**Hand-over note: survey drone, after the customer visit**

The customer equips mapping crews. They fit their own camera, train the crew and sell the set. They need a fixed-wing survey drone that one person throws by hand, because many of their sites have no strip and no room for a catapult. They expect to take 100 a year.

What they asked for:

- Carries a 0.3 kg mapping camera, looking straight down. Its body is 40 x 82 mm and 40 mm high, it is held by four M3 screws on 24 x 76 mm, and the lens in the middle needs a clear 30 mm view, kept free of grit.
- Also flies without that camera. Crews won't carry ballast.
- One hour in the air at 60 km/h with the camera on board.
- At most 3 kg at take-off, and a stall speed of 14 m/s or less, so that a throw is enough.
- Span up to 1.5 m. It travels in a car, so no packed piece may be longer than 0.95 m.
- One person rigs it and changes the battery without tools, and can't leave a control surface unconnected by mistake.
- Stands a 4 g pull-out with the camera on board.
- Lands on its belly in short grass, sometimes wet. A normal landing must not cost a propeller.
- Flies in dry weather, 0 to 35 °C, from dusty fields.

Their ground station stays. It uses an 868 MHz control link and 5.8 GHz video, so both radios must work from inside the aircraft. The pilot's view comes from their usual 19 x 19 mm micro camera, looking forward with nothing in front of it. Their autopilot has M3 holes on a 30.5 mm square.

Layout, construction, processes and suppliers are ours to choose.

---

**What the throw and the hour ask for**

I start with the wing. At the 3 kg limit and 14 m/s, with a maximum lift coefficient of 1.2, I need 2 x 29.4 / (1.225 x 1.2 x 14²) = 0.204 m². I draw 0.223 m² on a span of 1,315 mm, with a chord of 209 mm at the root and 126 mm at the tip joint. I expect 2.2 kg empty of payload, so 2.5 kg with the camera, which stalls at 12.2 m/s.

For the hour I assume a glide ratio of 8. Drag is 24.5 / 8 = 3.1 N, or 51 W at 60 km/h. With half the power lost in propeller, motor and controller, and a few watts for electronics, that is about 110 W. Eight lithium-ion cells hold 101 Wh and fall short. Sixteen hold 14.4 V x 14 Ah = 202 Wh. Using 80% of it gives about 1.5 h. The pack weighs 780 g, over a third of the aircraft, so it also becomes my tool for balance.

**Where the propeller goes**

A tractor propeller would turn in front of the pilot's camera and meet the ground first. I put a 10 x 6 inch propeller behind the tail, almost half a metre behind the thrower's grip. In the throw it passes the hand, and its blades reach below the belly. So the autopilot holds the motor stopped until it has sensed the throw, by 15 m/s² forward, and for 0.5 s more. An arm that pushes over 1.5 m reaches 12 m/s in 2 x 1.5 / 12 = 0.25 s, and the tail passes the hand 0.5 / 12 = 0.04 s later, which leaves about 0.2 s in hand. A weak throw, at 15 m/s², takes √(2 x 1.5 / 15) = 0.45 s and the tail 0.07 s more, so the motor could start before it has passed: the delay must grow to about 0.6 s, and the falls worked out below for 0.5 s then become 9.81 x 0.35² / 2 = 0.6 m. Even without lift, the aircraft falls only 9.81 x 0.25² / 2 = 0.3 m between release and the end of the delay. The ground speed must also be over 4 m/s, so that a mere jolt doesn't start the motor in the hand. That speed comes from the satellite receiver and may lag by about 0.5 s. At 12 / 0.25 = 48 m/s² it then reads 4 m/s only after 4 / 48 + 0.5 = 0.58 s, and the fall grows to 9.81 x 0.33² / 2 = 0.5 m. After a throw broken off, the late reading can still start the motor in the hand, so the thrower keeps the propeller clear of everybody until the throttle is disarmed. That isn't enough: the autopilot must also be set to cancel the start when a throw stops short. The delay, and the height it costs, are to be tested. A flat tail with a fin takes three panels; a V-tail at 40° takes two, and its tips stand clear of the grass.

The other price is ground clearance. Resting on belly plate and ventral fin, the thrust line is about 52 mm above the ground, and a blade is 127 mm long. A fixed skid would have to be 75 mm deeper. Folding blades need the motor stopped anyway, and the lower one can hang open as the speed drops. So I keep a one-piece propeller and stop it level. A magnet on the front end of the motor shaft faces an absolute encoder in the firewall, and the speed controller brakes, turns and holds the blades within 3°. A tip then hangs only 127 x sin 3° = 7 mm below the thrust line.

A 780 rpm/V motor gives 60 / (2π x 780) = 0.0122 N·m/A, so the 5 A holding limit gives 0.061 N·m. I estimate that the air turns the stopped blades with 0.02 N·m at 18 m/s; that is still to be tested. In cruise I reckon with 78 W at the shaft and 7,000 rpm, which is 0.11 N·m against 0.2 rated. Full throttle takes the peak of 0.28 N·m and is for the climb only. The motor's two ball bearings carry the 17 N of thrust.

**Wings that come off**

A one-piece wing breaks the 0.95 m limit, so each wing slides onto two 10 x 8 mm carbon tubes that cross the fuselage. At 4 g I put 35 N on each wing, 240 mm outside the root: 8.4 N·m. A tube has a section modulus of 58 mm³, so two sharing equally see 72 MPa, and one alone would see 145 MPa. Carbon tube takes several times that. One tube would do for bending, but would let the wing twist; the second, 63 mm behind, stops it.

Beyond the spars' ends, two glued 6 x 4 mm tubes carry on. About 25 N acts 175 mm further out there, so each sees 2,190 / 17 = 130 MPa. They overlap the spars by 75 mm.

A sprung catch under each root drops behind a plywood rib, and a thumb lifts it. The servo's connector mates as the wing slides home. Its socket floats 0.6 mm each way, so that the spars carry the wing and the contacts don't.

**Skins that radio passes through**

Carbon shells would shield both radios. Moulded foam needs tools for every shell, too much for 100 sets a year. I sinter the shells from PA12: 0.8 mm skins with webs in wing and tail, 1.0 mm walls in the fuselage and the wing tips. Powder has to get out, so blind tube bores have escape holes and the ailerons are open at both ends. The wing is split at the ends of the aileron, which lets the aileron's cut-out run the full length of one segment.

Small hard fittings (latches, horns, servo covers, camera bracket) are printed in PETG. Deck, battery tray and root ribs are laser-cut 3 and 2 mm plywood. The firewall is sintered PA12, since the motor warms it, with brass sleeves under the motor screws so that creep can't loosen them.

**Control surfaces**

A 4 g pull-out takes twice the stall speed, about 25 m/s, where the dynamic pressure is 383 Pa. An aileron has 0.0107 m² and a mean chord of 45 mm. With a hinge coefficient of 0.25 at 20° it needs 0.046 N·m; its micro servo gives 0.1 rated and 0.23 peak through the link. A ruddervator needs about 0.02 against 0.12 N·m. Polyester leaves serve as hinges, bedded in epoxy and crossed by steel pins, so there are no bearings to collect dust.

**A balance point that stays put**

The camera sits 81 mm ahead of the balance point: 300 g x 81 mm = 24,300 g·mm. Sliding the pack 30 mm aft gives back 780 x 30 = 23,400 g·mm. The balance point moves by (24,300 − 23,400) / 2,500, under 0.4 mm. With the pack slid aft, 43 mm remains between it and the deck for the 40 mm camera. The lens looks through a 30 mm port, sealed by a 35 mm glass window. Dusty cooling air could still reach it from inside, through the 10 mm gap between camera and window. A soft foam ring on the glass closes that gap: it is 12 mm high, so the camera squeezes it by 2 mm, and its 31 mm bore leaves the full 30 mm open. The battery tray is notched to make room for it. A cap closes the port when no camera flies.

**Wiring, assembly and service**

The pack plugs into a power board, which fuses servos, logic, video and payload separately. The drive plug has the other gender, so the two can't be swapped. Paired leads run aft to the speed controller, and three phase leads to the motor. The satellite receiver lies high in the tail cone, but the phase leads pass about 50 mm below its compass. The error at full throttle is to be measured; if it is too large, the receiver must move.

Tail, nose, deck and wings are equipped on the bench. Deck and tray go in through the front hatch, and the lens ring after them, because the tray slides in over its place. Motor and propeller come last, on a firewall that plugs into the tail under two screws; undoing these and the plugs frees the whole drive. The phase leads' plugs aren't in the model yet. Each new propeller has to be taught its level position.

**Check against the brief**

- Payload and camera interface: met for room, screws and view. The lens ring closes the way for grit with 2 mm of squeeze; its seal on the customer's camera is to be tested. The bay is 43 mm long, 84 mm wide and 45 mm high, with four M3 inserts at 24 x 76 mm.
- No ballast: met by the sum above. The stability margin, about 19 mm, is an estimate to be tested.
- One hour: about 1.5 h worked out, to be tested.
- Mass: 2.5 kg with camera, to be weighed.
- Stall: 12.2 m/s, or 13.4 m/s at 3 kg, to be tested.
- Throw by one person: not shown. It takes 2.5 x 48 = 120 N from one arm, and the 108 mm wide belly has no grip; one must be drawn, and tried with the propeller off.
- Span 1,315 mm, longest packed piece 823 mm: met.
- Rigging and battery change without tools, wing plugs that mate by themselves: met.
- 4 g: the tubes have ample margin; skins and glue joints are to be load-tested. So is the front hatch: its play and the stretch of its bay in a pull-out cost the bolt, by my estimate, half of its reach.
- Belly landing: to be tested. It depends on shutting the throttle about 3 s before touchdown. Disarming in the air stops the blades wherever they are and may cost one. A steep, banked flare leaves only about 10 mm.
- Wet grass: to be tested. Motor and servos are not sealed, and the motor must be dried and checked after a wet landing. The customer has yet to say whether crews can do that; if not, both need sealed types.
- Dust and temperature: to be tested. The lens port is sealed, but cooling air passes through the fuselage unfiltered; if its dust does harm, the inlets need filters.
- Radios inside nylon: range to be tested.
- Forward view and autopilot pattern: met. The lens ends 0.5 mm inside the nose's open hole, and the deck has M3 holes on 30.5 x 30.5 mm.

The thin skins dent, and a damaged wing is replaced whole, because its segments are glued to their tubes.

The motor's delay holds up the release: nobody throws the aircraft under power before the delay has worked on the customer's autopilot with the propeller off, in full throws, weak ones and ones broken off. No mapping camera flies without the lens ring.

design.py (build123d, millimetres) builds the pieces and their assembly, and ends with product, the parts list, where each made piece names the folder of its shop programs. Its other words: bodies: what moves as one, the first standing still; joins: how the copies of a body hold; joints: a tree, each at 0 in the pose drawn; stops: copies that meet at the end of a range; loops: pins that close a linkage; springs: their two ends; cables: drawn only; order: each copy with the way it comes from, and how far; show: about six seconds of the product at work; stands: false if it is held, hung or bolted down; yearly: how many are made in a year; spec: the ratings, loads, sizes and flows of such a product; drives: what moves each axis; tools: tool points with their payload; balances: it walks, flies, swims or balances. Part 1 of 3:

FILE: design.py
"""Hand-launched survey drone: shoulder wing, V-tail and pusher propeller.

The airframe's datum lies on the thrust line under the wing's apex: x forward, y to the left, z up.
Wing and tail pieces have x forward, y across their thickness and z along their span.
"""
import math
from bisect import bisect
from functools import cache

from build123d import *


HEIGHT = 50.7  # thrust line over the fin's lowest point

SKIN, WEB, WALL = 0.8, 0.8, 1.0  # flying surfaces, their webs, fuselage
SEAT, LIP, FRAME = 1.15, 2.2, 7  # depth under the skin: a lip's two faces and a ring frame's edge
RIB, LAP, LEDGE, SEAM = 1.2, 8, 5, 0.3
SPIGOT, FLANGE = (2.35, 3.5), 2  # depths of the tail joint's spigot; a wing panel's glue flange
FIT, LEAD_IN = 0.3, 0.4  # play of a printed bore or pocket; chamfer at its mouth
END_ROOM, POWDER_HOLE = 2.5, 4  # a blind bore is this much deeper than its tube goes; escape holes for powder, air and glue

# Fuselage: x, half width, bottom, top, widest line, fullness of the belly
HULL = [
    (-495, 21, -21, 21, 0, 2.0),
    (-470, 24, -26, 26, 0, 2.2),
    (-420, 29, -31, 33, 0, 2.4),
    (-350, 35, -34, 40, 1, 2.7),
    (-270, 42, -36, 47, 2, 3.0),
    (-180, 49, -38, 54, 4, 3.2),
    (-80, 54, -40, 58, 6, 3.4),
    (20, 55, -41, 60, 6, 3.4),
    (100, 53, -40, 61, 6, 3.3),
    (160, 47, -36, 57, 7, 3.0),
    (200, 41, -31, 50, 8, 2.6),
    (230, 33, -23, 41, 8, 2.3),
    (250, 24, -13, 31, 9, 2.0),
    (260, 15, -4, 23, 9, 2.0),
    (264, 9, 0, 18, 9, 2.0),
]
SECTIONS = [-495, -480, -460, -430, -390, -340, -280, -220, -160, -100, -40, 20, 70, 115, 152, 182, 205, 223, 237, 247, 254, 259, 262, 264]
STERN, BOW = HULL[0][0], HULL[-1][0]
CONE_JOINT, FRONT_JOINT, NOSE_JOINT, NOSE_LAP = -238, 30, 196, 18
NOSE_SCREW_X, NOSE_SCREW_ANGLES = 205, (25, -14)
TIP_ARC = [(251, 32), (257, 9), (252, -8)]  # rear edge of the nose tip, from the side
HATCH_EDGE = [(-34, 66), (-15, 43), (4, 21), (24, 13), (45, 12), (140, 13), (159, 18), (171, 29), (176, 42), (177, 66)]
FRONT_HATCH = (-29, 178)  # on the spine, they place its tongue and its latch
CENTRE_HATCH, CENTRE_HATCH_WIDTH, SCOOP_X = (-215, -68), (44, 58), -188  # it tapers, so that it goes on one way only
SCOOP_VANE, DRAIN_D = (22, 12), 2  # width and depth of the vane behind the scoop, over the speed controller; the drain of that bay
PLATE_X, PLATE_SIZE, PLATE_THICK, PLATE_PITCH = 47, (180, 52), 2.5, 73
KEEL = [(-494, -19), (-486, -29), (-362, -36.5), (-332, -33), (-332, -28), (-494, -15)]
FIN_EDGE = [(-480, -47), (-455, -50), (-410, -49), (-385, -44), (-363, -36.5)]
FIN_THICK, KEEL_WIDTH, FIN_TAB, FIN_SCREW_AT = 4, 7, (-455, -395, -25), (-377, 0, -39)
VENT_X, VENT_ANGLE, VENT = -425, -43, (30, 18, 4.5)  # length, width, depth
ANTENNA_X, ANTENNA_D, ANTENNA_Z = -345, 16, (35, 55)

# Aerofoils: per cent of the chord
STATIONS = [0, 1.1, 4, 11, 21.5, 34, 48, 63, 82, 100]
E205 = ((0, 1.6, 3.4, 5.8, 7.6, 8.2, 7.4, 5.5, 2.8, 0), (0, -1.0, -1.7, -2.3, -2.4, -2.2, -1.8, -1.3, -0.7, 0))
NACA9 = ((0, 1.3, 2.4, 3.6, 4.4, 4.5, 4.1, 3.3, 1.8, 0), (0, -1.3, -2.4, -3.6, -4.4, -4.5, -4.1, -3.3, -1.8, 0))
EDGE = 1.0  # trailing edges are blunt

# Wing. Plan: span, leading edge, trailing edge. Tip: also droop, roll and washout
WING_Z, ROOT, MIDDLE, OUTER, ROOT_RIB = 25, 120, 339, 578, 2
WING_PLAN = [(ROOT, -14, -223), (OUTER, -60, -186)]
WING_TIP = [(*WING_PLAN[1], 0, 0, 0), (599, -63, -189, -2, 7, 2), (617, -72, -193, -6, 15, 4.5), (631, -85, -194, -13, 22, 5.5),
            (645, -104, -189, -20, 24, 5), (653, -126, -178, -25, 24, 4), (657, -146, -163, -27, 22, 3)]
WING_FOOT = [(0, -10, 0, 0), (4, -18, 8, -10), (21.5, -62, 21, -23), (48, -135, 19, -34), (82, -235, 10, -29), (100, -305, -1, -7)]  # fillet's foot: chord, x, above, below
SPAR_X, SPAR_Y, SPAR = (-62, -125), 4.5, (10, 8, 530)  # outside, bore, length
SPAR_ESCAPE, ESCAPE_LENGTH = 6, 9  # escape holes behind the bores
TUBE_X, TUBE_Y, TUBE, TUBE_START = (-76, -94), 2.6, (6, 4, 400), 190
INNER_WEBS = [(-56, -44), (-133, -150), (-168, -153), (-172, -192)]  # diagonals: x below, x above
OUTER_WEBS = [(-100, -128)]
WING_SPIGOTS = {MIDDLE: [(-71, -30), (-150, -108)], OUTER: [(-71, -55), (-144, -99)]}  # at each seam, their places along the chord
LAP_PLANS = {MIDDLE: WING_PLAN, OUTER: [(span, *WING_PLAN[1][1:]) for span in (ROOT, OUTER)]}  # the tip's lap runs parallel, so that it slides in
COLLAR = 1.4  # wall of the outer wing round the spigots
FINGER_DISH, LINK_DISH = (-83, 156, 18, 0.8), (-133, 385, 13, 1.2)  # under the wing: x, span, diameter, depth
LATCH_X, LATCH_WIDTH, LATCH_PAD, LATCH_ROOT = -93, 19, (110, 141), (68, 84)
LATCH_TOP, LATCH_ARM, LATCH_DEPTH, LATCH_EAR, LATCH_CATCH, LATCH_REST = 1.7, 3.6, 6.6, 4, 1.5, (103, 109)
CONNECTOR_AT, CONNECTOR, CONNECTOR_PITCH = (-104, 9.5), (13, 5.4, 9), 3.5
SOCKET_EARS, SOCKET_FLOAT = (18, 1.6), 0.6  # the root socket floats this far each way, so that only the spars carry the wing

# Tail
DIHEDRAL, TAIL_ROOT, TAIL_OUTER, RUDDER_ROOT = 40, 47, 174, 39
RUDDER_X, INCIDENCE = -457, 4  # each panel is set nose down about the root of its hinge, which trims the cruise
TAIL_PLAN = [(TAIL_ROOT, -355, -491), (TAIL_OUTER, -412, -481)]
TAIL_TIP = [(*row, 0, 0, 0) for row in (TAIL_PLAN[1], (182, -418, -480), (190, -426, -479), (197, -437, -477), (201, -447, -475), (203, -456, -469))]
TAIL_FOOT = [(0, -326, 0, 0), (4, -340, 7, -8), (21.5, -372, 11, -13), (48, -412, 11, -13), (82, -464, 7, -9), (100, -493, 2, -2)]
TAIL_TUBES, TAIL_TUBE, TAIL_TUBE_START = {-427: 170, -385: 85}, (4, 2.5), 4  # x: length

# Control surfaces
THROW, HINGE_GAP, END_GAP, BEVEL = 20, 1.0, 0.8, 25
LEAF = (25, 0.4, 20)  # chord, thickness, span
AILERON_LEAVES, RUDDER_LEAVES = (22, 87, 152, 217), (30, 98)
LEAF_PIN, PIN_PITCH, PIN_POST = (2, 4), 14, 5  # an ISO 2338 pin crosses each half of a leaf, in a post from skin to skin
AILERON_HOLES, RUDDER_HOLES = (36.5, 50, 120, 185), (12, 64)  # in a surface's nose, along its hinge
HORN_THICK, HORN_BOSS = 2, 3.2
AILERON_HORN, AILERON_HORN_BASE = (-4, -14), 36  # hole from the hinge line; length
RUDDER_HORN, RUDDER_HORN_BASE, RUDDER_HORN_Z = (-2, -12), 18, 4
BALL, BALL_RISE, BALL_TOP, BALL_HOLE, EYE_REACH, EYE_THREAD = 4.8, 3.5, 1.9, 2.2, 14, 9  # M2 ball links
PUSHROD, LINK_ROD = 20, 35  # threaded rods of aileron and ruddervator

# Micro servo, 23 x 12, 32 over its lugs, with the origin on its shaft at the top of the case
SERVO, SERVO_X, SERVO_LUGS, LUG_PITCH, LUG_Z, GEAR_HEAD = (23, 12, 22.5), 5.5, 32, 28, (-4.5, -2.3), 4.5
ARM_Z, ARM_LONG, ARM_SHORT, SPLINE_TOP = (6.5, 8.3), 12, 8.5, 7.5
SERVO_FRONT, LEAD_Z, LEAD_WAY = SERVO_X + SERVO[0] / 2, -19, 5  # the lead leaves the case's front end
COVER_THICK, BEZEL, BEZEL_X, BEZEL_SCREWS = 1.2, (39, 14.4), 8, (SERVO_X - LUG_PITCH / 2, 24)
COVER_EARS, COVER_EARS_Z, COVER_PITCH, COVER_SCREW_Z = (35, 9.5), -6, 29.5, -8

# Drive
MOTOR_D, MOTOR_BASE, MOTOR_BELL, MOTOR_LENGTH = 41, 12.5, 30, 38
MOTOR_HOLES = [tuple(Vector(pitch / 2, 0).rotate(Axis.Z, 45 + 90 * k))[:2] for k, pitch in enumerate((25, 19, 25, 19))]  # 19 x 25 pattern of 35-series outrunners
MOTOR_VENTS, STACK = 12.5, 14
FIREWALL_D, FIREWALL_THICK, FIREWALL_FLAT, MOTOR_WASHER = 37.6, 4.6, 1.2, 0.5
MOTOR_SLEEVE, MOTOR_SEAT = (5, 3.2, 4), (8, 4.1)  # knurled sleeves, and the wall as spot-faced: each screw squeezes the nylon by 0.1 and then bears on brass
PLUG_LENGTH, PLUG_WALL, PLUG_SEAT, PLUG_SCREWS, PLUG_TONGUE = 13, 1.6, 22, (-8, -22), 27  # the firewall plugs into the tail, under two screws in line
SHAFT, SHAFT_END, HUB_D, HUB_LENGTH, WASHER, LOCK_NUT, BLADE_ANGLE = 5, 55, 14, 8, 1, 2.5, 2
BLADE = [(5, 7.6, 6, 72, 0), (18, 10, 4.5, 62, -3), (40, 11, 3, 42, -5), (62, 18, 2.4, 23, -2.5), (80, 21, 2, 17, -1), (104, 15, 1.5, 13, -1.5), (120, 10, 1, 11, -0.5), (127, 6, 0.8, 11, 0)]  # radius, chord, thickness, pitch angle, sweep
SPINNER, SPINNER_RADIUS = [(6.5, 0), (6.5, 5), (1.5, 14)], 11  # radius and height of base, shoulder and nose; the ogive
SPINNER_THREAD, SPINNER_DRILL, TOMMY_D, TOMMY_Z = 6, 8.2, 2, 10.8

# Parking: an encoder in the firewall reads a magnet on the shaft's front end, so that the blades stop level for the belly landing
SHAFT_COLLAR, MAGNET, ENCODER = (7, 1.2), (6, 2.5), (8, 3)  # diameter and length of each
HOLDER_GRIP, HOLDER_FLOOR, HOLDER_LEAD_IN = 0.8, 1, 0.3  # the holder centres the magnet on the collar, and keeps it off the steel
SHAFT_HOLE, HOLDER_ROOM = 9, (10, 3)  # the firewall's bore, and its counterbore round the holder's skirt
ENCODER_GAP, ENCODER_FLOOR, ENCODER_BOSS = 2, 1, 10.6  # from magnet to encoder, with the pocket's floor in it; the boss stands between the washers' seats
ENCODER_Z = -SHAFT_COLLAR[1] - HOLDER_FLOOR - MAGNET[1] - ENCODER_GAP

# Equipment
PLY = 3
TRAY_X, TRAY_WIDTH, TRAY_TOP, TRAY_BEARERS = (28, 176), 64, -24, (34, 104, 156)
BULKHEAD_TOP, TRAY_LIP = 0, (3.5, 40, 2)
STRAP_X, STRAP_WIDTH, STRAP_THICK, STRAP_SLOT_Y, PAD = (85, 125), 20, 1.2, 25, (126, 40, 3)
BATTERY, BATTERY_X, BATTERY_TRAVEL = (112, 69, 52), 120, 30  # 16 cells lie across in three nested layers; the pack slides aft by 1 mm for each 10 g of payload
PAYLOAD_AT, PAYLOAD_HOLES, PAYLOAD_FLOOR, PORT_D = (12, 0, 0), (24, 76), -21, 30  # a bay of 42 x 84 x 45 between deck and pack, with a lens port through hull and belly plate
WINDOW, WINDOW_Z, WINDOW_PLAY = (35, 2), 8, 0.5  # the glass that seals the port: size, height over the keel, room for its silicone
LENS_RING = (38, 31, 12)  # foam that closes the gap of 10 between glass and mapping camera: outside, bore, free height
CAP_D, CAP_FLOOR, CAP_NOTCH = 35, -1.2, (3, 6)  # the port's cap lies flush in the belly plate
CAP_BARB, CAP_BARB_WIDTH, CAP_BARB_Z = 0.4, 4, 5.8  # its barbs snap into the port's groove
DECK_X, DECK_WIDTH, DECK_TOP, DECK_SCREW_X, DECK_SCREW_Y = (-170, -9), 60, -16, (-14, -164), 15
SPACER, PCB = 4, 1.6
BOARD_X, BOARD = -67, (98, 56)
BOARD_HOLES = [(x, y) for x in (-26, 32) for y in (-22, 22)]
SOCKET_ROWS, SOCKET_Y, XT60_PITCH = (42, -16, -36), 16.5, 7.2  # one row under the front hatch and two under the centre hatch, a finger apart
XT60_AT, ESC_PORT = [(x, 0) for x in SOCKET_ROWS[:2]]
SERVO_SOCKETS = [*((x, side * SOCKET_Y) for x in SOCKET_ROWS[1:] for side in (-1, 1)), (SOCKET_ROWS[2], 0)]  # ailerons, ruddervators, throttle
PAYLOAD_PORT, VIDEO_PORT, SIGNAL_PORT = (SOCKET_ROWS[0], -SOCKET_Y), (SOCKET_ROWS[0], SOCKET_Y), (-44.5, 0)
PILOT_X, PILOT, PILOT_HOLES = -140, 38, 30.5  # flight controller, 30.5 x 30.5 pattern
RECEIVER_AT, RECEIVER = (-46, 0, 53), (13, 20, 5)
ESC_X, ESC = -206, (52, 26, 11)
GNSS_AT, GNSS = (-295, 0, 41), (18, 20, 6)  # in the tail cone, far from the motor's supply
VTX_AT, VTX, VTX_HOLES, VTX_FINS = (228, 0, 9), (36, 36, 3), 30.5, (6, 4, 1.5, 7)  # 30.5 x 30.5 pattern; fins: count, pitch, thickness, height
CAMERA_AT, CAMERA, LENS = (253, 0, 9), (19, 10), (14, 10.5)  # 19 x 19 micro camera
BRACKET_THICK, BRACKET_HIGH, BRACKET_PITCH = 2, 12, 34
INLET_Z, INLET = -3.5, (11, 3)
BOLT, BOLT_TRAVEL, BOLT_EDGE, KEEPER_X, SPRING_X = (6, 3.6), 4, 23, 18, (-30, -15)
BOLT_RAMP, BOLT_ANGLE, CATCH_PLAY = 3.5, 22, 0.5
SPRING_D, SPRING_WIRE, SPRING_FREE, SPRING_COILS = 3.4, 0.45, 20, 16

# Frames
AIRFRAME = Pos(0, 0, HEIGHT)
WING = Pos(0, 0, WING_Z) * Rot(90, 0, 0)
TAIL = Rot(90 - DIHEDRAL, 0, 0) * Pos(RUDDER_X, 0, 0) * Rot(0, 0, -INCIDENCE) * Pos(-RUDDER_X, 0, 0)
AILERON_HINGE = Location((-153.5, 2.6, MIDDLE), (0, 1.5, 0))
RUDDER_HINGE = Location((RUDDER_X, 0, RUDDER_ROOT), (0, 6.5, 0))
WING_SERVO_AT = (30, 1, 35)  # from the aileron's hinge
WING_SERVO = AILERON_HINGE * Pos(*WING_SERVO_AT)
TAIL_SERVO = Pos(-411, -29.6, -2) * Rot(0, 0, -4.5) * Rot(90, 0, 5)
MOTOR = Location(Plane((STERN, 0, 0), x_dir=(0, -1, 0), z_dir=(-1, 0, 0)))
FIREWALL_SCREWS = [Location((0, PLUG_SEAT, z), (-90, 0, 0)) for z in PLUG_SCREWS]
FIREWALL_INSERTS = [place * Pos(0, 0, FIREWALL_D / 2 - 0.1 - PLUG_SEAT) for place in FIREWALL_SCREWS]
TRANSMITTER = Location(VTX_AT, (0, -90, 0))
FLIP = Rot(180, 0, 0)
SHAFT_FRONT, ENCODER_SEAT = [Pos(0, 0, z) * FLIP for z in (-SHAFT_COLLAR[1], ENCODER_Z)]  # from the motor's face
ON_FLOOR = (Align.CENTER, Align.CENTER, Align.MIN)
HANGING = (Align.CENTER, Align.CENTER, Align.MAX)


def twin(place, even="y"):
    """The place of the left copy, for a piece that is symmetric in its own y or z."""
    plane = Plane(place)
    origin, x_dir, z_dir = [Vector(v.X, -v.Y, v.Z) for v in (plane.origin, plane.x_dir, plane.z_dir)]
    return Location(Plane(origin, x_dir, z_dir if even == "y" else -z_dir))


def sides(*places, even="y"):
    """Right copies, then left ones."""
    return [*places, *(twin(place, even) for place in places)]


def block(xs, ys, zs):
    return Solid.make_box(*(abs(b - a) for a, b in (xs, ys, zs)), Plane((min(xs), min(ys), min(zs))))


def slab(x0, x1):
    return block((x0, x1), (-130, 130), (-70, 90))


def about(size, centre=0):
    return centre - size / 2, centre + size / 2


def flare(place, *size):
    """The lead-in of a bore (one size) or a pocket (two) that runs down from a place."""
    outline = Wire.make_rect if len(size) == 2 else lambda d, plane: Wire.make_circle(d / 2, plane)
    return place * Solid.make_loft([outline(*(s + 2 * (LEAD_IN + z) for s in size), Plane.XY.offset(z)) for z in (-LEAD_IN - 0.1, 0)], ruled=True)


# ---------------------------------------------------------------- lofted skins

def glide(xs, ys, x):
    """A smooth curve through the points of a table."""
    rates = [(b - a) / (q - p) for a, b, p, q in zip(ys, ys[1:], xs, xs[1:])]
    slopes = [rates[0], *((p * (c - b) + q * (b - a)) / (c - a) for p, q, a, b, c in zip(rates, rates[1:], xs, xs[1:], xs[2:])), rates[-1]]
    k = min(max(bisect(xs, x) - 1, 0), len(xs) - 2)
    h = xs[k + 1] - xs[k]
    t = (x - xs[k]) / h
    return (1 - t) ** 2 * ((1 + 2 * t) * ys[k] + t * h * slopes[k]) + t * t * ((3 - 2 * t) * ys[k + 1] + (t - 1) * h * slopes[k + 1])


def inward(curve, x, wall, step=0.01):
    return curve(x) - wall * math.hypot(1, (curve(x + step) - curve(x)) / step)


@cache
def hull_row(x, wall):
    """Half width, widest line, and (height, fullness) of back and belly, at a depth under the skin."""
    xs, *columns = zip(*HULL)
    half, bottom, top, mid, full = [lambda v, c=c: glide(xs, c, v) for c in columns]
    belly = max(full(x), 2)
    return inward(half, x, wall), mid(x), (inward(top, x, wall) - mid(x), 1.6 + belly / 5), (mid(x) - inward(bottom, x, -wall), belly)


def hull_point(x, angle, wall=0):
    """A point on the right side; the angle runs from -90 at the keel to 90 at the spine."""
    half, mid, back, belly = hull_row(x, wall)
    c, s = math.cos(math.radians(angle)), math.sin(math.radians(angle))
    high, power = back if s > 0 else belly
    r = (abs(c) ** power + abs(s) ** power) ** (-1 / power)
    return Vector(x, -half * r * c, mid + high * r * s)


def on_hull(x, angle):
    """A place on the skin, with z pointing out and x aft."""
    aft = hull_point(x - 1, angle) - hull_point(x + 1, angle)
    up = hull_point(x, angle + 1) - hull_point(x, angle - 1)
    return Location(Plane(hull_point(x, angle), aft, up.cross(aft)))


def hull_ring(x, wall):
    points = [hull_point(x, angle, wall) for angle in range(-90, 91, 15)]
    ways = [Vector(0, -(points[1] - points[0]).length, 0), Vector(0, (points[-1] - points[-2]).length, 0)]
    side = Edge.make_spline(points, ways, parameters=list(range(len(points))), scale=False)
    return Wire([side, side.mirror(Plane.XZ)])


@cache
def hull(wall=0):
    return Solid.make_loft([hull_ring(x, wall) for x in (SECTIONS[:-2] if wall > 0 else SECTIONS) if wall < FRAME or x < NOSE_JOINT])


def rim_chamfer(end, way, depth):
    """What the lead-in takes off a spigot that lies this deep under the skin."""
    return slab(end - way * 1.5, end + way) - Solid.make_loft([hull_ring(end + way * 2 * k, depth + LEAD_IN * (1 + 2 * k)) for k in (-1, 1)], ruled=True)


def reach(plane, x, y, wall):
    """The span at which a wing or tail panel leaves the fuselage."""
    start = plane.from_local_coords((x, y, 0))
    half, mid, back, belly = hull_row(start.X, wall)
    low, high = 0, 80
    while high - low > 0.001:
        span = (low + high) / 2
        p = start + plane.z_dir * span
        depth, power = back if p.Z > mid else belly
        low, high = (span, high) if abs(p.Y / half) ** power + abs((p.Z - mid) / depth) ** power < 1 else (low, span)
    return low


def edges_at(plan, span):
    (s0, *inner), (s1, *outer) = plan
    return [a + (b - a) * (span - s0) / (s1 - s0) for a, b in zip(inner, outer)]


def aerofoil(foil, lead, trail, wall=0):
    """Points from the upper trailing edge round the nose to the lower one; with a wall, those of the room inside."""
    chord, roots = lead - trail, [math.sqrt(u / 100) for u in STATIONS]
    upper, lower = [lambda d, ys=ys, s=s: glide(roots, ys, math.sqrt(d / chord)) * chord / 100 + s * EDGE / 2 * d / chord for ys, s in zip(foil, (1, -1))]
    first, last = 2 * wall, chord
    while wall and upper(last) - lower(last) < 2 * wall + EDGE:
        last -= 0.05
    back = [first + (last - first) * (1 - math.cos(math.radians(12 * k))) / (1 - math.cos(math.radians(144))) for k in range(13)]
    top = [(lead - d, inward(upper, d, wall)) for d in back]
    low = [(lead - d, inward(lower, d, -wall)) for d in back]
    return top[:0:-1] + [(top[0][0], (top[0][1] + low[0][1]) / 2)] + low[1:]


def ring(points):
    return Wire([Edge.make_spline(points, parameters=list(range(len(points)))), Edge.make_line(points[-1], points[0])])


def section(foil, plan, span, wall=0):
    return ring([(x, y, span) for x, y in aerofoil(foil, *edges_at(plan, span), wall)])


def panel(foil, plan, start, end, wall=0):
    return Solid.make_loft([section(foil, plan, span, wall) for span in (start, end)], ruled=True)


def tip(foil, rows, wall=0):
    """A wing or tail tip; its room stops two rows short of the end, and a ring close to the seam keeps the skin fair there."""
    rings = []
    for k in (0, 0.5, *range(1, 2 * len(rows) - (5 if wall else 1))):
        span, lead, trail, droop, roll, washout = [glide(range(len(rows)), column, k / 2) for column in zip(*rows)]
        rings.append(Location((lead, droop, span), (roll, 0, -washout)) * ring([(x, y, 0) for x, y in aerofoil(foil, 0, trail - lead, wall)]))
    return Solid.make_loft(rings)


def fillets(place, foil, plan, root, foot, wall=0):
    """Right and left root fillet: each sweeps from the panel's section down to its foot on the fuselage."""
    plane, (lead, trail) = Plane(place), edges_at(plan, root)
    roots, xs, above, below = zip(*[(math.sqrt(u / 100), *rest) for u, *rest in foot])
    at_root, at_centre = [aerofoil(foil, *edges_at(plan, span), wall) for span in (root, 0)]
    nose, rails = len(at_root) // 2, []
    for k, ((x, y), (x0, y0)) in enumerate(zip(at_root, at_centre)):
        u, side = math.sqrt((lead - x) / (lead - trail)), (k < nose) - (k > nose)
        start = Vector(x, y, root)
        run = Vector(x0, y0, 0) - start
        straight = start + run * (1 - reach(plane, x0, y, wall) / root)
        foot_x = glide(roots, xs, u) - wall
        foot_y = glide(roots, below if side < 0 else above, u) - side * wall if side else y0
        corner_x = straight.X + (foot_x - straight.X) * 0.6
        corner = Vector(corner_x, straight.Y, reach(plane, corner_x, straight.Y, wall))
        rails.append((start, start + (straight - start) * 0.15, corner, Vector(foot_x, foot_y, reach(plane, foot_x, foot_y, 0.3 + 2 * wall))))
    rings = [ring([a * (1 - t) ** 3 + b * 3 * t * (1 - t) ** 2 + c * 3 * t * t * (1 - t) + d * t ** 3 for a, b, c, d in rails]) for t in (0, 0.2, 0.35, 0.5, 0.65, 0.8, 0.9, 1)]
    buried = ring([(rail[-1].X, rail[-1].Y, 5) for rail in rails])
    faces = [*Shell.make_loft(rings).faces(), *Shell.make_loft([rings[-1], buried], ruled=True).faces(), Face(rings[0]), Face(buried)]
    right = place * Solid(Shell(faces))
    return [right, right.mirror(Plane.XZ)]


# ---------------------------------------------------------------- fuselage

def hatch_end(edge, way):
    """The place of a hatch's latch or tongue, under the spine; x points at that end of the hatch."""
    inner, outer = hull_point(edge - way * BOLT_EDGE, 90), hull_point(edge, 90)
    along = (outer - inner).normalized()
    return Location(Plane(outer, along, (-along.Z * way, 0, along.X * way))) * Pos(-BOLT_EDGE, 0, -3.4)


LATCHES = [hatch_end(FRONT_HATCH[1], 1), hatch_end(CENTRE_HATCH[1], 1)]
TONGUES = [hatch_end(FRONT_HATCH[0], -1), hatch_end(CENTRE_HATCH[0], -1)]
NOSE_SCREWS = sides(*[on_hull(NOSE_SCREW_X, angle) for angle in NOSE_SCREW_ANGLES])
PLATE_SCREWS = [on_hull(PLATE_X + k * PLATE_PITCH, -90) for k in (-1, 0, 1)]
DECK_SCREWS = [Pos(x, side * DECK_SCREW_Y, DECK_TOP) for x in DECK_SCREW_X for side in (-1, 1)]
TRAY_SCREWS = [Pos(TRAY_BEARERS[0], side * DECK_SCREW_Y, TRAY_TOP) for side in (-1, 1)]
BRACKET_SCREWS = [Pos(CAMERA_AT) * Location((-CAMERA[1] - BRACKET_THICK, y, 0), (0, -90, 0)) for y in about(BRACKET_PITCH)]
PAYLOAD_POSTS = [Pos(x, y, PAYLOAD_FLOOR) for x in about(PAYLOAD_HOLES[0], PAYLOAD_AT[0]) for y in about(PAYLOAD_HOLES[1])]
VTX_SCREWS = [TRANSMITTER * Pos(x, y, VTX[2]) for x in about(VTX_HOLES) for y in about(VTX_HOLES)]
VENTS = sides(on_hull(VENT_X, VENT_ANGLE))
PORT = Pos(hull_point(PAYLOAD_AT[0], -90))
FIN_SCREW = Pos(FIN_SCREW_AT) * FLIP
INSERT_HOLE, INSERT_LENGTH, BOSS = 4, 4, 9  # M3 heat-set inserts
SPOT = 0.15  # flat under a nose screw's head


@cache
def front_opening(grow=0):
    with BuildPart() as opening:
        with BuildSketch(Plane.XZ):
            with BuildLine():
                Spline(*HATCH_EDGE)
                Polyline(HATCH_EDGE[-1], (HATCH_EDGE[-1][0], 90), (HATCH_EDGE[0][0], 90), HATCH_EDGE[0])
            make_face()
            if grow:
                offset(amount=grow)
        extrude(amount=70, both=True)
    return opening.part


@cache
def centre_opening(grow=0):
    with BuildPart() as opening:
        with BuildSketch(Plane.XY.offset(30)) as outline:
            aft, front = [(x + way * grow, width / 2 + grow) for x, width, way in zip(CENTRE_HATCH, CENTRE_HATCH_WIDTH, (-1, 1))]
            Polygon((aft[0], -aft[1]), (front[0], -front[1]), front, aft, align=None)
            fillet(outline.vertices(), 12 + grow)
        extrude(amount=40)
    return opening.part


@cache
def tip_region(back=0):
    with BuildPart() as region:
        with BuildSketch(Plane.XZ):
            with BuildLine():
                top, middle, chin = [(x - back, z) for x, z in TIP_ARC]
                chin = (chin[0] - back, chin[1] - back)
                ThreePointArc(top, middle, chin)
                Polyline(chin, (BOW + 5, chin[1]), (BOW + 5, top[1]), top)
            make_face()
        extrude(amount=40, both=True)
    return region.part


def keeper(place):
    """The flat that a hatch's bolt or tongue bears on."""
    return place * block((KEEPER_X - 1, BOLT_EDGE + 3), (-7, 7), (0, 8))


def bearer(x, top):
    """A cross web on the belly that carries the tray or the deck."""
    return block(about(2, x), (-60, 60), (-50, top))


def post(place):
    """Under a screw of the tray, the deck or the video transmitter."""
    return place * Solid.make_cylinder(3.5, 30, Plane.YX.offset(PLY))


def pilot_hole(place):
    return place * Solid.make_cylinder(1.15, 7.5, Plane.YX.offset(PLY))


def insert_boss(place):
    return place * Solid.make_cylinder(BOSS / 2, 10, Plane.XY.offset(-8))


def insert_hole(place, depth):
    return place * Solid.make_cylinder(INSERT_HOLE / 2, depth + 3, Plane.XY.offset(-depth))


def vent(place, wall=0):
    """A ramp that sinks toward its wide end, where the air passes under the skin."""
    length, width, depth = VENT
    with BuildPart() as ramp:
        with BuildSketch(Plane(place * Location((0, 0, -depth - wall), (0, -math.degrees(math.atan2(depth, length)), 0)))):
            base, point = width / 2 + wall, 1 + wall
            Polygon((wall / 2, -base), (length + wall, -point), (length + wall, point), (wall / 2, base), align=None)
        extrude(amount=10)
    return ramp.part


def port_bore():
    """From the keel upward: the throat, the groove for the cap's barbs, and the window's seat."""
    r, seat, groove = PORT_D / 2, WINDOW[0] / 2 + WINDOW_PLAY, CAP_BARB + FIT
    with BuildPart() as bore:
        with BuildSketch(Plane.XZ):
            Polygon((0, -1), (r + LEAD_IN, -1), (r + LEAD_IN, 0.3), (r, 0.3 + LEAD_IN), (r, CAP_BARB_Z - CAP_BARB - 0.1), (r + groove, CAP_BARB_Z + FIT - 0.1), (r + groove, CAP_BARB_Z + 0.6), (r, CAP_BARB_Z + 0.6 + groove),
                    (r, WINDOW_Z), (seat, WINDOW_Z), (seat, WINDOW_Z + WINDOW[1] + 1), (0, WINDOW_Z + WINDOW[1] + 1), align=None)
        revolve(axis=Axis.Z)
    return bore.part


def port_cone():
    """The port flares through the belly plate at 45 degrees: it seats the cap, and rides over the ground when open."""
    r, depth = PORT_D / 2 + CAP_BARB + FIT / 2, PLATE_THICK + 1
    with BuildPart() as cone:
        with BuildSketch(Plane.XZ):
            Polygon((0, 1), (r, 1), (r, -FIT), (r + depth - FIT, -depth), (0, -depth), align=None)
        revolve(axis=Axis.Z)
    return cone.part


def make_nose_tip():
    with BuildPart() as cap:
        add(hull() & tip_region())
        with Locations(CAMERA_AT):
            Cylinder(LENS[0] / 2 + 0.5, 30, rotation=(0, 90, 0), mode=Mode.SUBTRACT)
        with BuildSketch(Plane.YZ.offset(BOW)), Locations((0, INLET_Z)):  # cooling air inlet
            SlotOverall(*INLET)
        extrude(amount=-20, mode=Mode.SUBTRACT)
    return cap.part


def make_nose():
    size = CAMERA[0]
    with BuildPart() as nose:
        add(hull() & slab(NOSE_JOINT, BOW + 1))
        add(tip_region(), mode=Mode.SUBTRACT)
        with BuildPart(mode=Mode.SUBTRACT):
            add(hull(WALL) & slab(NOSE_JOINT - 1, BOW))
            add(tip_region(1.5), mode=Mode.SUBTRACT)
            add([post(place) for place in VTX_SCREWS], mode=Mode.SUBTRACT)
            with Locations(*[place * Pos(0, 0, -BRACKET_THICK) for place in BRACKET_SCREWS]):  # posts for the camera's bracket
                Cylinder(3, 20, align=HANGING, mode=Mode.SUBTRACT)
        with Locations(*BRACKET_SCREWS):
            Cylinder(0.85, 10.5, align=HANGING, mode=Mode.SUBTRACT)
        add([pilot_hole(place) for place in VTX_SCREWS], mode=Mode.SUBTRACT)
        with BuildSketch(Plane.YZ.offset(BOW)):  # window for camera and air
            with Locations((0, CAMERA_AT[2])):
                Rectangle(size + 1, size + 1)
            with Locations((0, INLET_Z + 1)):
                Rectangle(INLET[0], INLET[1] + 2)
        extrude(amount=-18, mode=Mode.SUBTRACT)
        with Locations(*[place * Pos(0, 0, -SPOT) for place in NOSE_SCREWS]):
            Cylinder(1.7, 6, mode=Mode.SUBTRACT)
            Cylinder(3.1, 2, align=ON_FLOOR, mode=Mode.SUBTRACT)
    return nose.part


def make_camera_bracket():
    size, depth = CAMERA
    with BuildPart() as bracket:
        with BuildSketch():
            with Locations((-depth - BRACKET_THICK / 2, 0)):
                Rectangle(BRACKET_THICK, BRACKET_PITCH + 7)
            with Locations((-depth / 2 - 1, 0)), GridLocations(0, size + FIT + BRACKET_THICK, 1, 2):
                Rectangle(depth, BRACKET_THICK)
        extrude(amount=BRACKET_HIGH / 2, both=True)
        with Locations(Plane.YZ.offset(-depth)):
            Cylinder(3.5, 2 * BRACKET_THICK + 1, mode=Mode.SUBTRACT)  # for the camera's plug
            with GridLocations(BRACKET_PITCH, 0, 2, 1):
                Hole(1.25)
        with Locations((-depth / 2, 0, 0)):
            Cylinder(1.15, 2 * size, rotation=(90, 0, 0), mode=Mode.SUBTRACT)
    return bracket.part


def make_front_fuselage():
    end, clear = NOSE_JOINT + NOSE_LAP, FRONT_JOINT + LAP + SEAM
    with BuildPart() as shell:
        add(hull() & slab(FRONT_JOINT, end))
        with BuildPart(mode=Mode.SUBTRACT):  # rebates for the nose and the hatch
            add([slab(NOSE_JOINT, end + 1), front_opening()])
            add(hull(SEAT), mode=Mode.SUBTRACT)
        with BuildPart(mode=Mode.SUBTRACT):  # room
            add(hull(WALL) & slab(FRONT_JOINT - 1, end + 1))
            with BuildPart(mode=Mode.SUBTRACT):  # lips
                add([slab(NOSE_JOINT - 4, end + 2), front_opening(3) & slab(clear, BOW)])
                add(hull(LIP), mode=Mode.SUBTRACT)
            add([bearer(x, TRAY_TOP - PLY) for x in TRAY_BEARERS[1:]], mode=Mode.SUBTRACT)
            add([bearer(TRAY_X[1] + FIT + 1, BULKHEAD_TOP),  # it stops the pack in a landing, and its lip holds the tray down
                 block((TRAY_X[1] - TRAY_LIP[0], TRAY_X[1] + 1), about(TRAY_LIP[1]), (TRAY_TOP + FIT, TRAY_TOP + FIT + TRAY_LIP[2]))], mode=Mode.SUBTRACT)
            add([keeper(LATCHES[0]), *map(insert_boss, NOSE_SCREWS + PLATE_SCREWS[1:])], mode=Mode.SUBTRACT)
        add(front_opening(-LEDGE), mode=Mode.SUBTRACT)
        add([*(insert_hole(place, 9) for place in NOSE_SCREWS), *(insert_hole(place, 6.5) for place in PLATE_SCREWS[1:])], mode=Mode.SUBTRACT)
    return shell.part


@cache
def waist(wall=0):
    """The fuselage with both wing roots, or the room in them."""
    with BuildPart() as body:
        add(hull(wall))
        add(fillets(WING, E205, WING_PLAN, ROOT - ROOT_RIB, WING_FOOT, wall))
    return body.part


def make_centre_fuselage():
    start, end = CONE_JOINT - LAP, FRONT_JOINT + LAP
    latch_top, latch_floor = WING_Z + LATCH_TOP, WING_Z + LATCH_TOP - LATCH_ARM
    cages = sides(WING * Pos(*CONNECTOR_AT, ROOT - ROOT_RIB))
    cage, cage_deep = (SOCKET_EARS[0] + 2 * SOCKET_FLOAT, CONNECTOR[1] + 2 * SOCKET_FLOAT), SOCKET_EARS[1] + FIT
    with BuildPart() as shell:
        add(waist() & slab(start, end))
        add(slab(start - 1, CONE_JOINT) - hull(SPIGOT[0]), mode=Mode.SUBTRACT)
        with BuildPart(mode=Mode.SUBTRACT):  # rebates for the front fuselage and both hatches
            add([slab(FRONT_JOINT, end + 1), front_opening(), centre_opening()])
            add(hull(SEAT), mode=Mode.SUBTRACT)
        with BuildPart(mode=Mode.SUBTRACT):  # room
            add(waist(WALL) & slab(start - 1, end + 1))
            add(slab(start - 2, CONE_JOINT + 2) - hull(SPIGOT[1]), mode=Mode.SUBTRACT)
            with BuildPart(mode=Mode.SUBTRACT):  # lips
                add([slab(FRONT_JOINT - 4, end + 2), front_opening(3), centre_opening(3)])
                add(hull(LIP), mode=Mode.SUBTRACT)
            with BuildPart(mode=Mode.SUBTRACT):  # ring frames with the spars' sleeves
                with Locations(*[(x, 0, WING_Z + SPAR_Y) for x in SPAR_X]):
                    Box(RIB, 2 * ROOT, 160)
                    Cylinder((SPAR[0] + FIT) / 2 + RIB, 2 * ROOT, rotation=(90, 0, 0))
                add(hull(FRAME), mode=Mode.SUBTRACT)
            add([bearer(TRAY_BEARERS[0], TRAY_TOP - PLY), *(bearer(x, DECK_TOP - PLY) for x in DECK_SCREW_X)], mode=Mode.SUBTRACT)
            add([post(place) for place in DECK_SCREWS + TRAY_SCREWS], mode=Mode.SUBTRACT)
            add([block(about(ESC[0] - 10, ESC_X), about(ESC[1]), (DECK_TOP - RIB, DECK_TOP)),  # the speed controller's shelf
                 block(about(ESC[0] - 10, ESC_X), about(RIB), (-50, DECK_TOP))], mode=Mode.SUBTRACT)
            with Locations(RECEIVER_AT):
                Box(RECEIVER[0] - 1, RECEIVER[1] - 6, 10, align=ON_FLOOR, mode=Mode.SUBTRACT)
            with Locations(*PAYLOAD_POSTS):  # the payload's posts and the rim of its port
                Cylinder(BOSS / 2, 30, align=HANGING, mode=Mode.SUBTRACT)
            with Locations(PORT * Pos(0, 0, WINDOW_Z + WINDOW[1])):  # flush with the glass, so that the lens ring lies on both
                Cylinder(WINDOW[0] / 2 + WINDOW_PLAY + RIB, 15, align=HANGING, mode=Mode.SUBTRACT)
            with Locations(*sides(Pos(LATCH_X, -sum(LATCH_ROOT) / 2 + 1, latch_top + 2))):  # sockets of the wing latches
                Box(LATCH_WIDTH + 4, LATCH_ROOT[1] - LATCH_ROOT[0] + 2, 30, align=HANGING, mode=Mode.SUBTRACT)
            with Locations(*sides(Pos(LATCH_X, -sum(LATCH_REST) / 2, latch_floor))):  # a rest, level with the socket's floor, sets the height of the catch
                Box(LATCH_WIDTH - 4, LATCH_REST[1] - LATCH_REST[0], 10, align=HANGING, mode=Mode.SUBTRACT)
            add([block(about(cage[0] + 2 * RIB, CONNECTOR_AT[0]), (side * (ROOT - ROOT_RIB - cage_deep - RIB), side * ROOT), (cages[0].position.Z - cage[1] / 2 - RIB, 60))
                 for side in (-1, 1)], mode=Mode.SUBTRACT)  # cages of the root sockets
            add([keeper(TONGUES[0]), keeper(TONGUES[1]), keeper(LATCHES[1]), insert_boss(PLATE_SCREWS[0])], mode=Mode.SUBTRACT)
        add([front_opening(-LEDGE), centre_opening(-LEDGE), insert_hole(PLATE_SCREWS[0], 6.5)], mode=Mode.SUBTRACT)
        with Locations(*[(x, 0, WING_Z + SPAR_Y) for x in SPAR_X]):
            Cylinder((SPAR[0] + FIT) / 2, 2 * ROOT, rotation=(90, 0, 0), mode=Mode.SUBTRACT)
        for x in SPAR_X:  # lead-ins at both ends of each sleeve
            mouth = hull_row(x, FRAME)[0]
            with Locations((x, 0, WING_Z + SPAR_Y)):
                Cylinder((SPAR[0] + FIT) / 2 + LEAD_IN, 2 * mouth, rotation=(90, 0, 0), mode=Mode.SUBTRACT)
            add([flare(place, SPAR[0] + FIT) for place in sides(WING * Pos(x, SPAR_Y, mouth) * FLIP, WING * Pos(x, SPAR_Y, ROOT - ROOT_RIB))], mode=Mode.SUBTRACT)
        add([rim_chamfer(start, -1, SPIGOT[0]), rim_chamfer(end, 1, SEAT)], mode=Mode.SUBTRACT)
        add([*map(pilot_hole, DECK_SCREWS + TRAY_SCREWS), *(insert_hole(place, INSERT_LENGTH + 3) for place in PAYLOAD_POSTS)], mode=Mode.SUBTRACT)
        add(PORT * port_bore(), mode=Mode.SUBTRACT)
        with Locations(on_hull(DECK_SCREW_X[1] - DRAIN_D - 0.5, -90)):  # what the scoop lets in leaves behind the deck's bearer
            Cylinder(DRAIN_D / 2, 4 * WALL, mode=Mode.SUBTRACT)
        with Locations(*cages):
            Box(*cage, 2 * cage_deep, mode=Mode.SUBTRACT)
            Box(CONNECTOR[0] + 2 * SOCKET_FLOAT, cage[1], CONNECTOR[2], mode=Mode.SUBTRACT)
        for side in (-1, 1):
            add(block(about(LATCH_WIDTH + FIT, LATCH_X), (side * (LATCH_ROOT[0] - 1), side * (LATCH_ROOT[1] + 1)), (latch_floor, latch_top + FIT)), mode=Mode.SUBTRACT)
            add(block(about(LATCH_WIDTH + 2 * FIT, LATCH_X), (side * (LATCH_PAD[0] - 2 * FIT), side * ROOT), (0, latch_top)), mode=Mode.SUBTRACT)
    return shell.part

def make_tail_cone():
    servos, (tab_aft, tab_front, tab_top) = sides(TAIL_SERVO), FIN_TAB
    floors = [(TAIL * Pos(x, 0, TAIL_TUBE_START)).position for x in TAIL_TUBES]
    with BuildPart() as cone:
        add(waist() & slab(STERN - 1, CONE_JOINT))
        add(fillets(TAIL, NACA9, TAIL_PLAN, TAIL_ROOT, TAIL_FOOT))
        with BuildSketch(Plane.XZ):
            Polygon(*KEEL, align=None)
        extrude(amount=KEEL_WIDTH / 2, both=True)
        with BuildPart(mode=Mode.SUBTRACT):  # room
            add(waist(WALL) & slab(STERN + PLUG_LENGTH + 1.5, CONE_JOINT + 1))
            add(fillets(TAIL, NACA9, TAIL_PLAN, TAIL_ROOT, TAIL_FOOT, WALL))
            with BuildPart(mode=Mode.SUBTRACT):  # collar of the joint, open into the fillets
                add(slab(CONE_JOINT - LAP, CONE_JOINT + 2))
                add([hull(LIP), block((CONE_JOINT - LAP - 1, CONE_JOINT + 3), (-55, 55), about(6, WING_Z - 1))], mode=Mode.SUBTRACT)
            with Locations(*[place * Pos(x, 0, TAIL_TUBE_START + 0.5) for place in sides(TAIL) for x in TAIL_TUBES]):  # sleeves that meet in a V
                Cylinder(TAIL_TUBE[0] / 2 + RIB, TAIL_ROOT, align=ON_FLOOR, mode=Mode.SUBTRACT)
            add([block(about(7, p.X), (p.Y - 3.1, 3.1 - p.Y), (p.Z - 3, p.Z + 4.5)) for p in floors], mode=Mode.SUBTRACT)
            add([place * block(about(RIB, x), (-16, 16), (22, TAIL_ROOT + 1)) for place in sides(TAIL) for x in TAIL_TUBES], mode=Mode.SUBTRACT)
            add([place * block(about(BEZEL[0] + 3, BEZEL_X), about(BEZEL[1] + 3), (LUG_Z[0] - RIB, 5)) for place in servos], mode=Mode.SUBTRACT)
            with Locations(*[place * Pos(x, 0, 0) for place in servos for x in BEZEL_SCREWS]):
                Cylinder(3, 13, align=HANGING, mode=Mode.SUBTRACT)
            add([place * block((RUDDER_X - 45, RUDDER_X + 3.5), (-12, 12), (RUDDER_ROOT - 2.5, TAIL_ROOT + 1)) for place in sides(TAIL)], mode=Mode.SUBTRACT)
            add([block((tab_aft - RIB, tab_front + RIB), about(KEEL_WIDTH - 0.4), (-40, tab_top + RIB)), *(vent(place, WALL) for place in VENTS)], mode=Mode.SUBTRACT)
            with Locations(FIN_SCREW):  # its boss
                Cylinder(3, 12, align=HANGING, mode=Mode.SUBTRACT)
            with Locations((ANTENNA_X, 0, ANTENNA_Z[0] - RIB)):
                Cylinder(ANTENNA_D / 2 + RIB, 12, align=ON_FLOOR, mode=Mode.SUBTRACT)
            with Locations(GNSS_AT):  # pad of the satellite receiver
                Box(GNSS[0] - 4, GNSS[1] - 6, 10, align=ON_FLOOR, mode=Mode.SUBTRACT)
            add(MOTOR * block(about(BOSS + 2), (FIREWALL_D / 2 - 2, 30), (-PLUG_TONGUE, 0)), mode=Mode.SUBTRACT)  # seat of the firewall's tongue
        add([*map(vent, VENTS), *(place * surface_gap(RUDDER_HINGE, RUDDER_ROOT, TAIL_OUTER) for place in sides(TAIL))], mode=Mode.SUBTRACT)
        for place in servos:
            add([place * block(about(BEZEL[0] + FIT, BEZEL_X), about(BEZEL[1] + FIT), (LUG_Z[1], 8)),
                 place * block(about(SERVO_LUGS + FIT, SERVO_X), about(SERVO[1] + FIT), (LUG_Z[0], 0)),
                 place * block(about(SERVO[0] + FIT, SERVO_X), about(SERVO[1] + FIT), (-SERVO[2], 0)),
                 place * block((0, SERVO_FRONT + 3.5), about(LEAD_WAY), (-SERVO[2], 0)),  # way for the lead
                 flare(place * Pos(SERVO_X, 0, LUG_Z[1]), SERVO_LUGS + FIT, SERVO[1] + FIT)], mode=Mode.SUBTRACT)
        with Locations(*[place * Pos(x, 0, 0) for place in servos for x in BEZEL_SCREWS]):
            Cylinder(0.85, 14, align=HANGING, mode=Mode.SUBTRACT)
        with Locations(*[place * Pos(x, 0, TAIL_TUBE_START) for place in sides(TAIL) for x in TAIL_TUBES]):
            Cylinder((TAIL_TUBE[0] + FIT) / 2, TAIL_ROOT, align=ON_FLOOR, mode=Mode.SUBTRACT)
        add([flare(place * Pos(x, 0, TAIL_ROOT), TAIL_TUBE[0] + FIT) for place in sides(TAIL) for x in TAIL_TUBES], mode=Mode.SUBTRACT)
        add([place * hole for place in sides(TAIL) for hole in escapes(TAIL_TUBES, 0, TAIL_TUBE[0], TAIL_TUBE_START + END_ROOM)], mode=Mode.SUBTRACT)
        add(block((tab_aft - FIT, tab_front + FIT), about(FIN_THICK + FIT), (-45, tab_top + FIT)), mode=Mode.SUBTRACT)
        with Locations(FIN_SCREW):
            Cylinder(0.85, 10.5, align=HANGING, mode=Mode.SUBTRACT)
        with Locations((ANTENNA_X, 0, ANTENNA_Z[0])):
            Cylinder((ANTENNA_D + FIT) / 2, 12, align=ON_FLOOR, mode=Mode.SUBTRACT)
            Cylinder(3, 6, mode=Mode.SUBTRACT)
        extrude(MOTOR * firewall_outline(FIT / 2), amount=-PLUG_LENGTH, mode=Mode.SUBTRACT)
        extrude(MOTOR * firewall_outline(-PLUG_WALL), amount=-PLUG_LENGTH - 3, mode=Mode.SUBTRACT)
        add(MOTOR * firewall_tongue(FIT / 2), mode=Mode.SUBTRACT)
        with Locations(*[MOTOR * place for place in FIREWALL_SCREWS]):
            Cylinder(1.7, 10, mode=Mode.SUBTRACT)
            Cylinder(3.1, 5, align=ON_FLOOR, mode=Mode.SUBTRACT)
    return cone.part


def hatch(opening, latch, tongue, inlet=None):
    with BuildPart() as lid:
        add(hull() & opening(-SEAM))
        with BuildPart(mode=Mode.SUBTRACT):
            add(hull(WALL))
            add([latch * block((SPRING_X[0] - 2, 11), (-7, 7), (0, 8)), tongue * block((8, 12), (-6, 6), (-3, 8))], mode=Mode.SUBTRACT)
            if inlet:
                add([vent(inlet, WALL), tongue * block((7.5, 7.5 + WALL), about(SCOOP_VANE[0]), (-SCOOP_VANE[1], 8))], mode=Mode.SUBTRACT)
        with BuildSketch(Plane(tongue * Rot(90, 0, 0))):  # the tongue slopes, so that the hatch tips out
            Polygon((8, -5.2), (BOLT_EDGE, -CATCH_PLAY - 1.6), (BOLT_EDGE, -CATCH_PLAY), (12, -2.8), (8, -2.8), align=None)
        extrude(amount=6, both=True)
        add(latch * block((-2 - BOLT_TRAVEL, 2), about(BOLT[0] + 2 * FIT), (-1, 9)), mode=Mode.SUBTRACT)
        if inlet:
            add(vent(inlet), mode=Mode.SUBTRACT)
    return lid.part


def make_front_hatch():
    return hatch(front_opening, LATCHES[0], TONGUES[0])


def make_centre_hatch():
    return hatch(centre_opening, LATCHES[1], TONGUES[1], on_hull(SCOOP_X, 90) * Rot(0, 0, 180))


def make_latch_case():
    with BuildPart() as case:
        add(block((SPRING_X[0] - 2, 11), (-6, 6), (-BOLT[1] - 0.4 - RIB, 0)))
        add(block((SPRING_X[0], 12), about(BOLT[0] + 2 * FIT), (-BOLT[1] - 0.4, 1)), mode=Mode.SUBTRACT)
        add(block((SPRING_X[0], SPRING_X[1] - BOLT_TRAVEL - 0.5), about(BOLT[0] + 1), (-BOLT[1] - 0.5, 0)))
        add(block((SPRING_X[0], 0), about(SPRING_D + 2 * FIT), (-BOLT[1] - 0.4, 1)), mode=Mode.SUBTRACT)
        fillet(case.edges().filter_by(Axis.Z).group_by(Axis.X)[0], 2)
    return case.part


def make_latch_bolt():
    low, top, nose = -BOLT[1] - 0.2, -0.2, KEEPER_X + 3
    beak = -CATCH_PLAY - 0.6 - BOLT_RAMP / math.tan(math.radians(BOLT_ANGLE))
    with BuildPart() as bolt:
        with BuildSketch(Plane.XZ):
            Polygon((SPRING_X[1], low), (nose - 5.5, low), (nose - 5.5, beak), (nose - BOLT_RAMP, beak), (nose, -CATCH_PLAY - 0.6), (nose, -CATCH_PLAY), (12, -CATCH_PLAY), (11.5, top),
                    (2, top), (2, 5.5), (1, 6.3), (-1, 6.3), (-2, 5.5), (-2, top), (SPRING_X[1], top), align=None)
        extrude(amount=BOLT[0] / 2, both=True)
    return bolt.part


def make_latch_spring():
    """The room that the coil takes when fitted."""
    return tube(SPRING_D, SPRING_D - 2 * SPRING_WIRE, SPRING_X[1] - SPRING_X[0])


def make_belly_plate():
    length, width = PLATE_SIZE
    with BuildPart() as plate:
        for z, bevel in ((-36, 0), (-46, 4)):
            with BuildSketch(Plane.XY.offset(z)), Locations((PLATE_X, 0)):
                Ellipse(length / 2 + 2 - bevel, width / 2 + 2 - bevel)
        loft()
        add(hull(-PLATE_THICK), mode=Mode.INTERSECT)
        add(hull(-0.02), mode=Mode.SUBTRACT)
        add(PORT * port_cone(), mode=Mode.SUBTRACT)  # under its cap
        with Locations(*[place * Pos(0, 0, PLATE_THICK - 0.1) for place in PLATE_SCREWS]):
            CounterSinkHole(1.7, 3.36, 5, 90)
    return plate.part


def make_port_cap():
    """It closes the belly plate when no camera is flown, and is prised out at its notch. Its thin skirt gives way under the three barbs."""
    skirt, barb, top = (PORT_D - FIT) / 2, PORT_D / 2 + CAP_BARB, WINDOW_Z - 0.8
    with BuildPart() as cap:
        add(port_cone() & PORT.inverse() * hull(-PLATE_THICK))
        with Locations((0, 0, CAP_FLOOR)):
            Cylinder(CAP_D / 2, 2 * PLATE_THICK, align=HANGING, mode=Mode.INTERSECT)
        with BuildSketch(Plane.XZ):
            Polygon((skirt - SKIN, CAP_FLOOR), (skirt, CAP_FLOOR), (skirt, top - 0.5), (skirt - 0.2, top), (skirt - SKIN, top), align=None)
        revolve(axis=Axis.Z)
        with BuildPart():
            with BuildSketch(Plane.XZ):
                Polygon((skirt - 0.4, CAP_BARB_Z - barb + skirt - 0.4), (barb, CAP_BARB_Z), (barb, CAP_BARB_Z + 0.2), (skirt - 0.2, top), (skirt - 0.4, top), align=None)
            revolve(axis=Axis.Z)
            with BuildSketch(), PolarLocations(skirt, 3):
                Rectangle(CAP_BARB_WIDTH, CAP_BARB_WIDTH)
            extrude(amount=WINDOW_Z, mode=Mode.INTERSECT)
        with Locations((-CAP_D / 2, 0, CAP_FLOOR)):
            Box(*CAP_NOTCH, 2 * PLATE_THICK, mode=Mode.SUBTRACT)
    return cap.part


def make_ventral_fin():
    (aft, aft_z), (front, front_z) = KEEL[1:3]
    tab_aft, tab_front, tab_top = FIN_TAB
    root = lambda x: (x, aft_z + (front_z - aft_z) * (x - aft) / (front - aft))
    with BuildPart() as fin:
        with BuildSketch(Plane.XZ):
            with BuildLine():
                heel = (aft + 1, FIN_EDGE[0][1] + 5)
                Spline(*FIN_EDGE[:-1], (FIN_EDGE[-1][0], FIN_EDGE[-1][1] - 1))
                RadiusArc(FIN_EDGE[0], heel, 6)
                Polyline(heel, root(aft + 1), root(tab_aft), (tab_aft, tab_top), (tab_front, tab_top), root(tab_front), root(FIN_EDGE[-1][0]), (FIN_EDGE[-1][0], FIN_EDGE[-1][1] - 1))
            make_face()
        extrude(amount=FIN_THICK / 2, both=True)
        with Locations(FIN_SCREW):  # a notch sinks the screw's head in the edge
            Cylinder(1.15, 10, mode=Mode.SUBTRACT)
            Box(4.8, 2 * FIN_THICK, 6, align=ON_FLOOR, mode=Mode.SUBTRACT)
    return fin.part


def firewall_outline(grow=0):
    with BuildSketch() as outline:
        Circle(FIREWALL_D / 2 + grow)
        with Locations((0, -FIREWALL_D / 2)):  # a flat takes the motor's torque
            Rectangle(FIREWALL_D, 2 * (FIREWALL_FLAT - grow), mode=Mode.SUBTRACT)
    return outline.sketch


def firewall_tongue(grow=0):
    """It runs forward under the spine and carries both inserts."""
    with BuildPart() as tongue:
        extrude(firewall_outline(grow), amount=-PLUG_TONGUE - 2 * grow)
        add(block(about(BOSS + 2 * grow), (FIREWALL_D / 2 - INSERT_LENGTH - RIB - grow, FIREWALL_D), (-40, 0)), mode=Mode.INTERSECT)
    return tongue.part


def make_firewall():
    with BuildPart() as wall:
        extrude(firewall_outline(), amount=-PLUG_LENGTH)
        chamfer(wall.faces().sort_by(Axis.Z)[0].edges(), 0.5)
        extrude(Pos(0, 0, -FIREWALL_THICK) * firewall_outline(-PLUG_WALL), amount=-PLUG_LENGTH, mode=Mode.SUBTRACT)
        add(firewall_tongue())
        chamfer(wall.faces().sort_by(Axis.Z)[0].edges(), 0.5)
        add([insert_hole(place, INSERT_LENGTH + 2) for place in FIREWALL_INSERTS], mode=Mode.SUBTRACT)
        with Locations(*MOTOR_HOLES):
            Hole(MOTOR_SLEEVE[0] / 2)
        with Locations(*[(x, y, -MOTOR_SEAT[1]) for x, y in MOTOR_HOLES]):
            Cylinder(MOTOR_SEAT[0] / 2, FIREWALL_THICK, align=HANGING, mode=Mode.SUBTRACT)
        Cylinder(ENCODER_BOSS / 2, ENCODER[1] - ENCODER_Z, align=HANGING)
        Cylinder(SHAFT_HOLE / 2, -ENCODER_Z - ENCODER_FLOOR, align=HANGING, mode=Mode.SUBTRACT)
        Cylinder(HOLDER_ROOM[0] / 2, HOLDER_ROOM[1], align=HANGING, mode=Mode.SUBTRACT)
        with Locations(ENCODER_SEAT):
            Cylinder((ENCODER[0] + FIT) / 2, ENCODER[1], align=ON_FLOOR, mode=Mode.SUBTRACT)
        add(flare(ENCODER_SEAT * Pos(0, 0, ENCODER[1]), ENCODER[0] + FIT), mode=Mode.SUBTRACT)
        with PolarLocations(MOTOR_VENTS, 3, 180, 270):  # for the leads and the air
            Hole(3.25)
    return wall.part


def make_magnet_holder():
    """A cup on each side of a floor: one over the shaft's collar, one round the encoder's magnet."""
    skirt, pocket, top = (SHAFT_COLLAR[0] + FIT) / 2, (MAGNET[0] + FIT) / 2, HOLDER_FLOOR + MAGNET[1]
    with BuildPart() as holder:
        with BuildSketch(Plane.XZ):
            Polygon((0, 0), (skirt, 0), (skirt, HOLDER_LEAD_IN - HOLDER_GRIP), (skirt + HOLDER_LEAD_IN, -HOLDER_GRIP), (skirt + SKIN, -HOLDER_GRIP), (skirt + SKIN, HOLDER_FLOOR),
                    (pocket + SKIN, HOLDER_FLOOR), (pocket + SKIN, top), (pocket + HOLDER_LEAD_IN, top), (pocket, top - HOLDER_LEAD_IN), (pocket, HOLDER_FLOOR), (0, HOLDER_FLOOR), align=None)
        revolve(axis=Axis.Z)
    return holder.part


def make_battery_tray():
    with BuildPart() as tray:
        with BuildSketch(Plane.XY.offset(-PLY)):
            with Locations((sum(TRAY_X) / 2, 0)):
                RectangleRounded(TRAY_X[1] - TRAY_X[0], TRAY_WIDTH, 10)
            with Locations(*[(x, side * STRAP_SLOT_Y) for x in STRAP_X for side in (-1, 1)]):
                SlotOverall(STRAP_WIDTH + 4, 3, mode=Mode.SUBTRACT)
            with Locations(PAYLOAD_AT[:2]):  # room for the lens ring
                Circle(LENS_RING[0] / 2 + 1, mode=Mode.SUBTRACT)
            with Locations(*[(place.position.X, place.position.Y) for place in TRAY_SCREWS]):
                Circle(1.7, mode=Mode.SUBTRACT)
        extrude(amount=PLY)
    return tray.part


def make_battery_pad():
    with BuildPart() as pad:
        with BuildSketch():
            RectangleRounded(*PAD[:2], 4)
        extrude(amount=PAD[2])
    return pad.part


BOARD_SCREWS = [(BOARD_X + x, y) for x, y in BOARD_HOLES]
PILOT_SCREWS = [(PILOT_X + x, y) for x in about(PILOT_HOLES) for y in about(PILOT_HOLES)]


def make_deck():
    with BuildPart() as deck:
        with BuildSketch(Plane.XY.offset(-PLY)):
            with Locations((sum(DECK_X) / 2, 0)):
                RectangleRounded(DECK_X[1] - DECK_X[0], DECK_WIDTH, 5)
            with Locations(*BOARD_SCREWS, *PILOT_SCREWS, *[(place.position.X, place.position.Y) for place in DECK_SCREWS]):
                Circle(1.7, mode=Mode.SUBTRACT)
            with Locations((BOARD_X, 0)):
                RectangleRounded(76, 28, 5, mode=Mode.SUBTRACT)
            with Locations((PILOT_X, 0)):
                Circle(11, mode=Mode.SUBTRACT)
        extrude(amount=PLY)
    return deck.part


def make_power_board():
    with BuildPart() as board:
        with BuildSketch():
            RectangleRounded(*BOARD, 3)
            with Locations(*BOARD_HOLES):
                Circle(1.6, mode=Mode.SUBTRACT)
            with Locations(XT60_AT, ESC_PORT), GridLocations(0, XT60_PITCH, 1, 2):
                Circle(2.25, mode=Mode.SUBTRACT)
        extrude(amount=PCB)
    return board.part


# ---------------------------------------------------------------- wing and tail

def behind(hinge, distance):
    """All that lies further than this behind a hinge line."""
    return hinge * block((-90, -distance), (-25, 25), (-20, 320))


def between(start, end):
    return block((-520, 10), (-40, 40), (start, end))


def surface_gap(hinge, start, end, wall=0):
    """The cut-out for a control surface; with a wall."""
    return behind(hinge, -HINGE_GAP / 2 - wall) & between(start - wall, end + wall)


def leaves(hinge, spans):
    """Slots for the hinge leaves and their epoxy: flared at the mouth, and open at the back, so that a blade pushes the powder through."""
    chord, thick, span = LEAF
    end, half, mouth = chord / 2 + 1, (thick + FIT) / 2, HINGE_GAP / 2 + LEAD_IN
    with BuildPart() as slots:
        with BuildSketch(*[Plane(hinge).offset(z) for z in spans]):
            Rectangle(2 * end, 2 * half)
            Polygon((-mouth - half, 0), (0, -mouth - half), (mouth + half, 0), (0, mouth + half), align=None)
        extrude(amount=span / 2 + FIT, both=True)
    return slots.solids()
